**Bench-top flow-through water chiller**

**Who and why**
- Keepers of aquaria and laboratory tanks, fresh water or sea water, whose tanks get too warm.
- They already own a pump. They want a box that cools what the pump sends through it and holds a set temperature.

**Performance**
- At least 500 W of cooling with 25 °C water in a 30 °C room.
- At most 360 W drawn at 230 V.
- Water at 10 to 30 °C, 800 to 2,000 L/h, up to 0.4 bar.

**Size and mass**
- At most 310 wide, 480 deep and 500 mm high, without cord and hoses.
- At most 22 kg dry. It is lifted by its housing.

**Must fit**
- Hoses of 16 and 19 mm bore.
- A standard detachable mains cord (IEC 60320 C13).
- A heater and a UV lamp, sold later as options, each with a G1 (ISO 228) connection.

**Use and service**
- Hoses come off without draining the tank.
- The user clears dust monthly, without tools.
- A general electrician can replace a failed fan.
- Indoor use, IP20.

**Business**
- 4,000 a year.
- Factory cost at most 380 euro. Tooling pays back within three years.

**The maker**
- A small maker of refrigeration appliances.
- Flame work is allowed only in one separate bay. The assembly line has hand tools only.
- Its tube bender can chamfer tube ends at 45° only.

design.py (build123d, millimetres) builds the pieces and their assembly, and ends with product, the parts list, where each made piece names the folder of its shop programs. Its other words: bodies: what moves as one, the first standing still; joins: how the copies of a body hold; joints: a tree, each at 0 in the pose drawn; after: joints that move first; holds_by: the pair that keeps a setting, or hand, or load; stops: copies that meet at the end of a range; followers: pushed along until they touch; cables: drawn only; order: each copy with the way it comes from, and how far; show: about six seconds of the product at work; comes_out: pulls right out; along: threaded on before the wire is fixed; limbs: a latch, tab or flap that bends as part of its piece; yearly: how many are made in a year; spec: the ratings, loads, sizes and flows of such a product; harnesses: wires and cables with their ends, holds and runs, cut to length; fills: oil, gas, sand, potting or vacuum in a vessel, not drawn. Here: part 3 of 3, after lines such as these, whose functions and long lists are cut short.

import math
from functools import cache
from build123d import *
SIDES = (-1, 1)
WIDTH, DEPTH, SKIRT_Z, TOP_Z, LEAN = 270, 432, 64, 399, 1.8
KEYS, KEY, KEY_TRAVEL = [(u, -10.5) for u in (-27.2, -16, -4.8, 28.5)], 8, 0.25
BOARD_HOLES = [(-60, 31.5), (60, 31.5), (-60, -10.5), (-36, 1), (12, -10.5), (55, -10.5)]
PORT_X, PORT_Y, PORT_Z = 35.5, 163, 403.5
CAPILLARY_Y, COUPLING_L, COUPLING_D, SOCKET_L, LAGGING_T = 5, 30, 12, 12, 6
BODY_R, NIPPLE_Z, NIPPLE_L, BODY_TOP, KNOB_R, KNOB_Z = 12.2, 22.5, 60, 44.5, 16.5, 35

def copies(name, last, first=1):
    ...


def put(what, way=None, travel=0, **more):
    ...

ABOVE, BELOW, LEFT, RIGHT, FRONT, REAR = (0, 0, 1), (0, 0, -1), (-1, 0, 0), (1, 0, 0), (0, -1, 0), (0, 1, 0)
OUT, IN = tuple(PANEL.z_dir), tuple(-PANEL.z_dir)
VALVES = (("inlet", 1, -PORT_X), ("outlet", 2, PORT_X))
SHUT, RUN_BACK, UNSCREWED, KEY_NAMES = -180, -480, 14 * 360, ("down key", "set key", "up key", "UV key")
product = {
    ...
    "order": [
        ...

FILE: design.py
        {"group": "cooling unit", "steps": [
            put("Fin pack-1"), put("End plate-1", LEFT, 20), put("End plate-2", RIGHT, 20), put(copies("Hairpin", 10), LEFT, 220),
            put(copies("Return bend", 9), RIGHT, 20), put("@deck", ABOVE, 70), put(copies("Sheet screw", 4), ABOVE, 15),
            put("Liquid pipe-1", RIGHT, 60), put("Discharge pipe-1", RIGHT, 40), put("Probe pocket-1", LEFT, 10), put("Filter drier-1", path=[[0, 15, 0], [60, 0, 0]]),
            put("Capillary-1", path=[[0, 15, 0], [60, 0, 0]]), put("Suction pipe-1", path=[[0, 0, -11], [-40, 0, 0]]),
            put(["Capillary coupling-1", "Suction coupling-1"], REAR, 20),
            put("Drier tie-1", in_place="tied"), put("Sheet screw-15", ABOVE, 15), put("Damping putty-1", RIGHT, 40)]},  # foam and plastics come after the last flame
        put("@cooling unit", path=[[0, -SOCKET_L - 0.5, 0], [0, 0, 90]]),  # it slides back onto the coil's tails; the rings are pressed once it is screwed down
        put(["Screw-1", "Screw-3"], ABOVE, 20), *[put(f"Screw-{k}", path=[[0, 0, 50], [60 * s, 0, 0]]) for s, k in zip(SIDES, (2, 4))],
        put("Suction sleeve-1", in_place="opened"), put(copies("Coupling sleeve", 2), ABOVE, 30),  # opened at their slits
        put("Inlet support-1", ABOVE, 10), put("Transformer-1", ABOVE, 20), put(copies("Sheet screw", 10, 5), ABOVE, 15),
        put(["Mains inlet-1", "Switch rocker-1"], LEFT, 40), put("Nut-2", ABOVE, 15), put("Probe-2", ABOVE, 25),
        {"group": "board", "steps": [
            put("Control board-1"), put(["Display-1", "LED segments-1"], OUT, 10), put(["Heating LED-1", "Cooling LED-1", "UV pilot LED-1"], OUT, 10),
            *[put([f"Key switch-{k}", f"Switch plunger-{k}"], OUT, 10) for k in range(1, 5)], put(copies("Key", 4), OUT, 10)]},
        {"group": "panel", "steps": [
            put("Bezel-1"), put(["Film spacer-1", "Panel gasket-1"], OUT, 10), put("Key film-1", OUT, 10),
            put("@board", IN, 20), put(copies("Board screw", len(BOARD_HOLES)), IN, 10),
            put(copies("Strut", 2) + ["Cable support-1"], IN, 20), put(copies("Screw", 13, 9), IN, 17)]},
        put("@panel", path=[[0, -8, 0], [0, 0, 300]]), put(copies("Sheet screw", 14, 11), FRONT, 50),
        put("Screw-14", path=[[0, 19, 0], [0, 0, 70]]), put("Nut-3", ABOVE, 15),
        {"group": "cover", "steps": [put("Cover-1"), put("Panel surround-1", IN, 40), put("Badge-1", ABOVE, 5)]},
        put(copies("Cover gasket", 2), ABOVE, 40), put("@cover", ABOVE, 340), put(copies("Cover nut", 2), ABOVE, 40),
        put(copies("Screw", 16, 15), LEFT, 20), put(copies("Screw", 18, 17), RIGHT, 20),
        *[step for side, k, x in VALVES for step in (
            {"group": f"{side} knob", "steps": [
                put(f"Valve plug-{k}"), put(f"Seal pad-{k}", REAR, 10), put(f"Stem O-ring-{k}", ABOVE, 20), put(f"Knob-{k}", ABOVE, 20)]},
            {"group": f"{side} valve", "steps": [
                put(f"Valve body-{k}"), put(f"@{side} knob", ABOVE, 40), put(f"Ring nut-{k}", BELOW, 25), put(f"Port O-ring-{k}", BELOW, 15),
                put(f"Large hose nut-{k}", FRONT, 45), put(f"Small hose nut-{k}", FRONT, 25)]},
            put(f"@{side} valve", ABOVE, 25))],
        {"group": "filter", "steps": [put("Filter mesh-1"), put("Air filter-1", BELOW, 5)]},
        put("@filter", FRONT, 310), put("Cord plug-1", LEFT, 30),
    ],
    "show": [
        {"move": {"switch": -18, "inlet valve": SHUT, "outlet valve": SHUT}, "seconds": 0.8},
        {"move": {"inlet swivel": 60, "outlet swivel": 60, "inlet small nut": 900, "outlet small nut": 900}, "seconds": 1.2},
        {"move": {"inlet valve": 0, "outlet valve": 0}, "seconds": 0.8},
        {"move": {"switch": 0}, "seconds": 0.2},
        {"light": True, "seconds": 0.4},
        {"move": {"set key": KEY_TRAVEL}, "seconds": 0.2}, {"move": {"set key": 0}, "seconds": 0.2},
        {"move": {"lower fan": 1440, "upper fan": 1440}, "seconds": 1, "steady": True},
        {"move": {"filter": 170}, "seconds": 0.8}, {"move": {"filter": 0}, "seconds": 0.8},
    ],
    "spec": {
        "size": [None, DEPTH, 451], "grams": 18000, "volts": 230, "watts": 320, "ip": 20, "bar": 0.48, "range_c": [5, 35],
        "wetted": ["Vessel-1", "Vessel lid-1", "Evaporator-1", *copies("Valve body", 2), *copies("Valve plug", 2), *copies("Port plug", 2),
                   *copies("Seal pad", 2), *copies("Stem O-ring", 2), *copies("Port O-ring", 4), *copies("Gland O-ring", 2)],
        "meets": ["fresh water", "sea water"],
        "mates": [["Vessel-1", "G1", [x, PORT_Y, PORT_Z], ABOVE] for _, _, x in VALVES],
        "loads": [{"in": "Vessel-1", "bar": 0.48}, {"in": "Evaporator-1", "bar": 13},
                  {"in": "Discharge pipe-1", "bar": 25}],
        "flows": [{"of": "water", "bar": 0.48, "bore": 12,
                   "in": [-PORT_X, PORT_Y - NIPPLE_L + 3, PORT_Z + NIPPLE_Z], "out": [PORT_X, PORT_Y - NIPPLE_L + 3, PORT_Z + NIPPLE_Z],
                   "open": {"inlet valve": 0, "outlet valve": 0}, "shut": {"inlet valve": SHUT, "outlet valve": SHUT}}],
    },
}
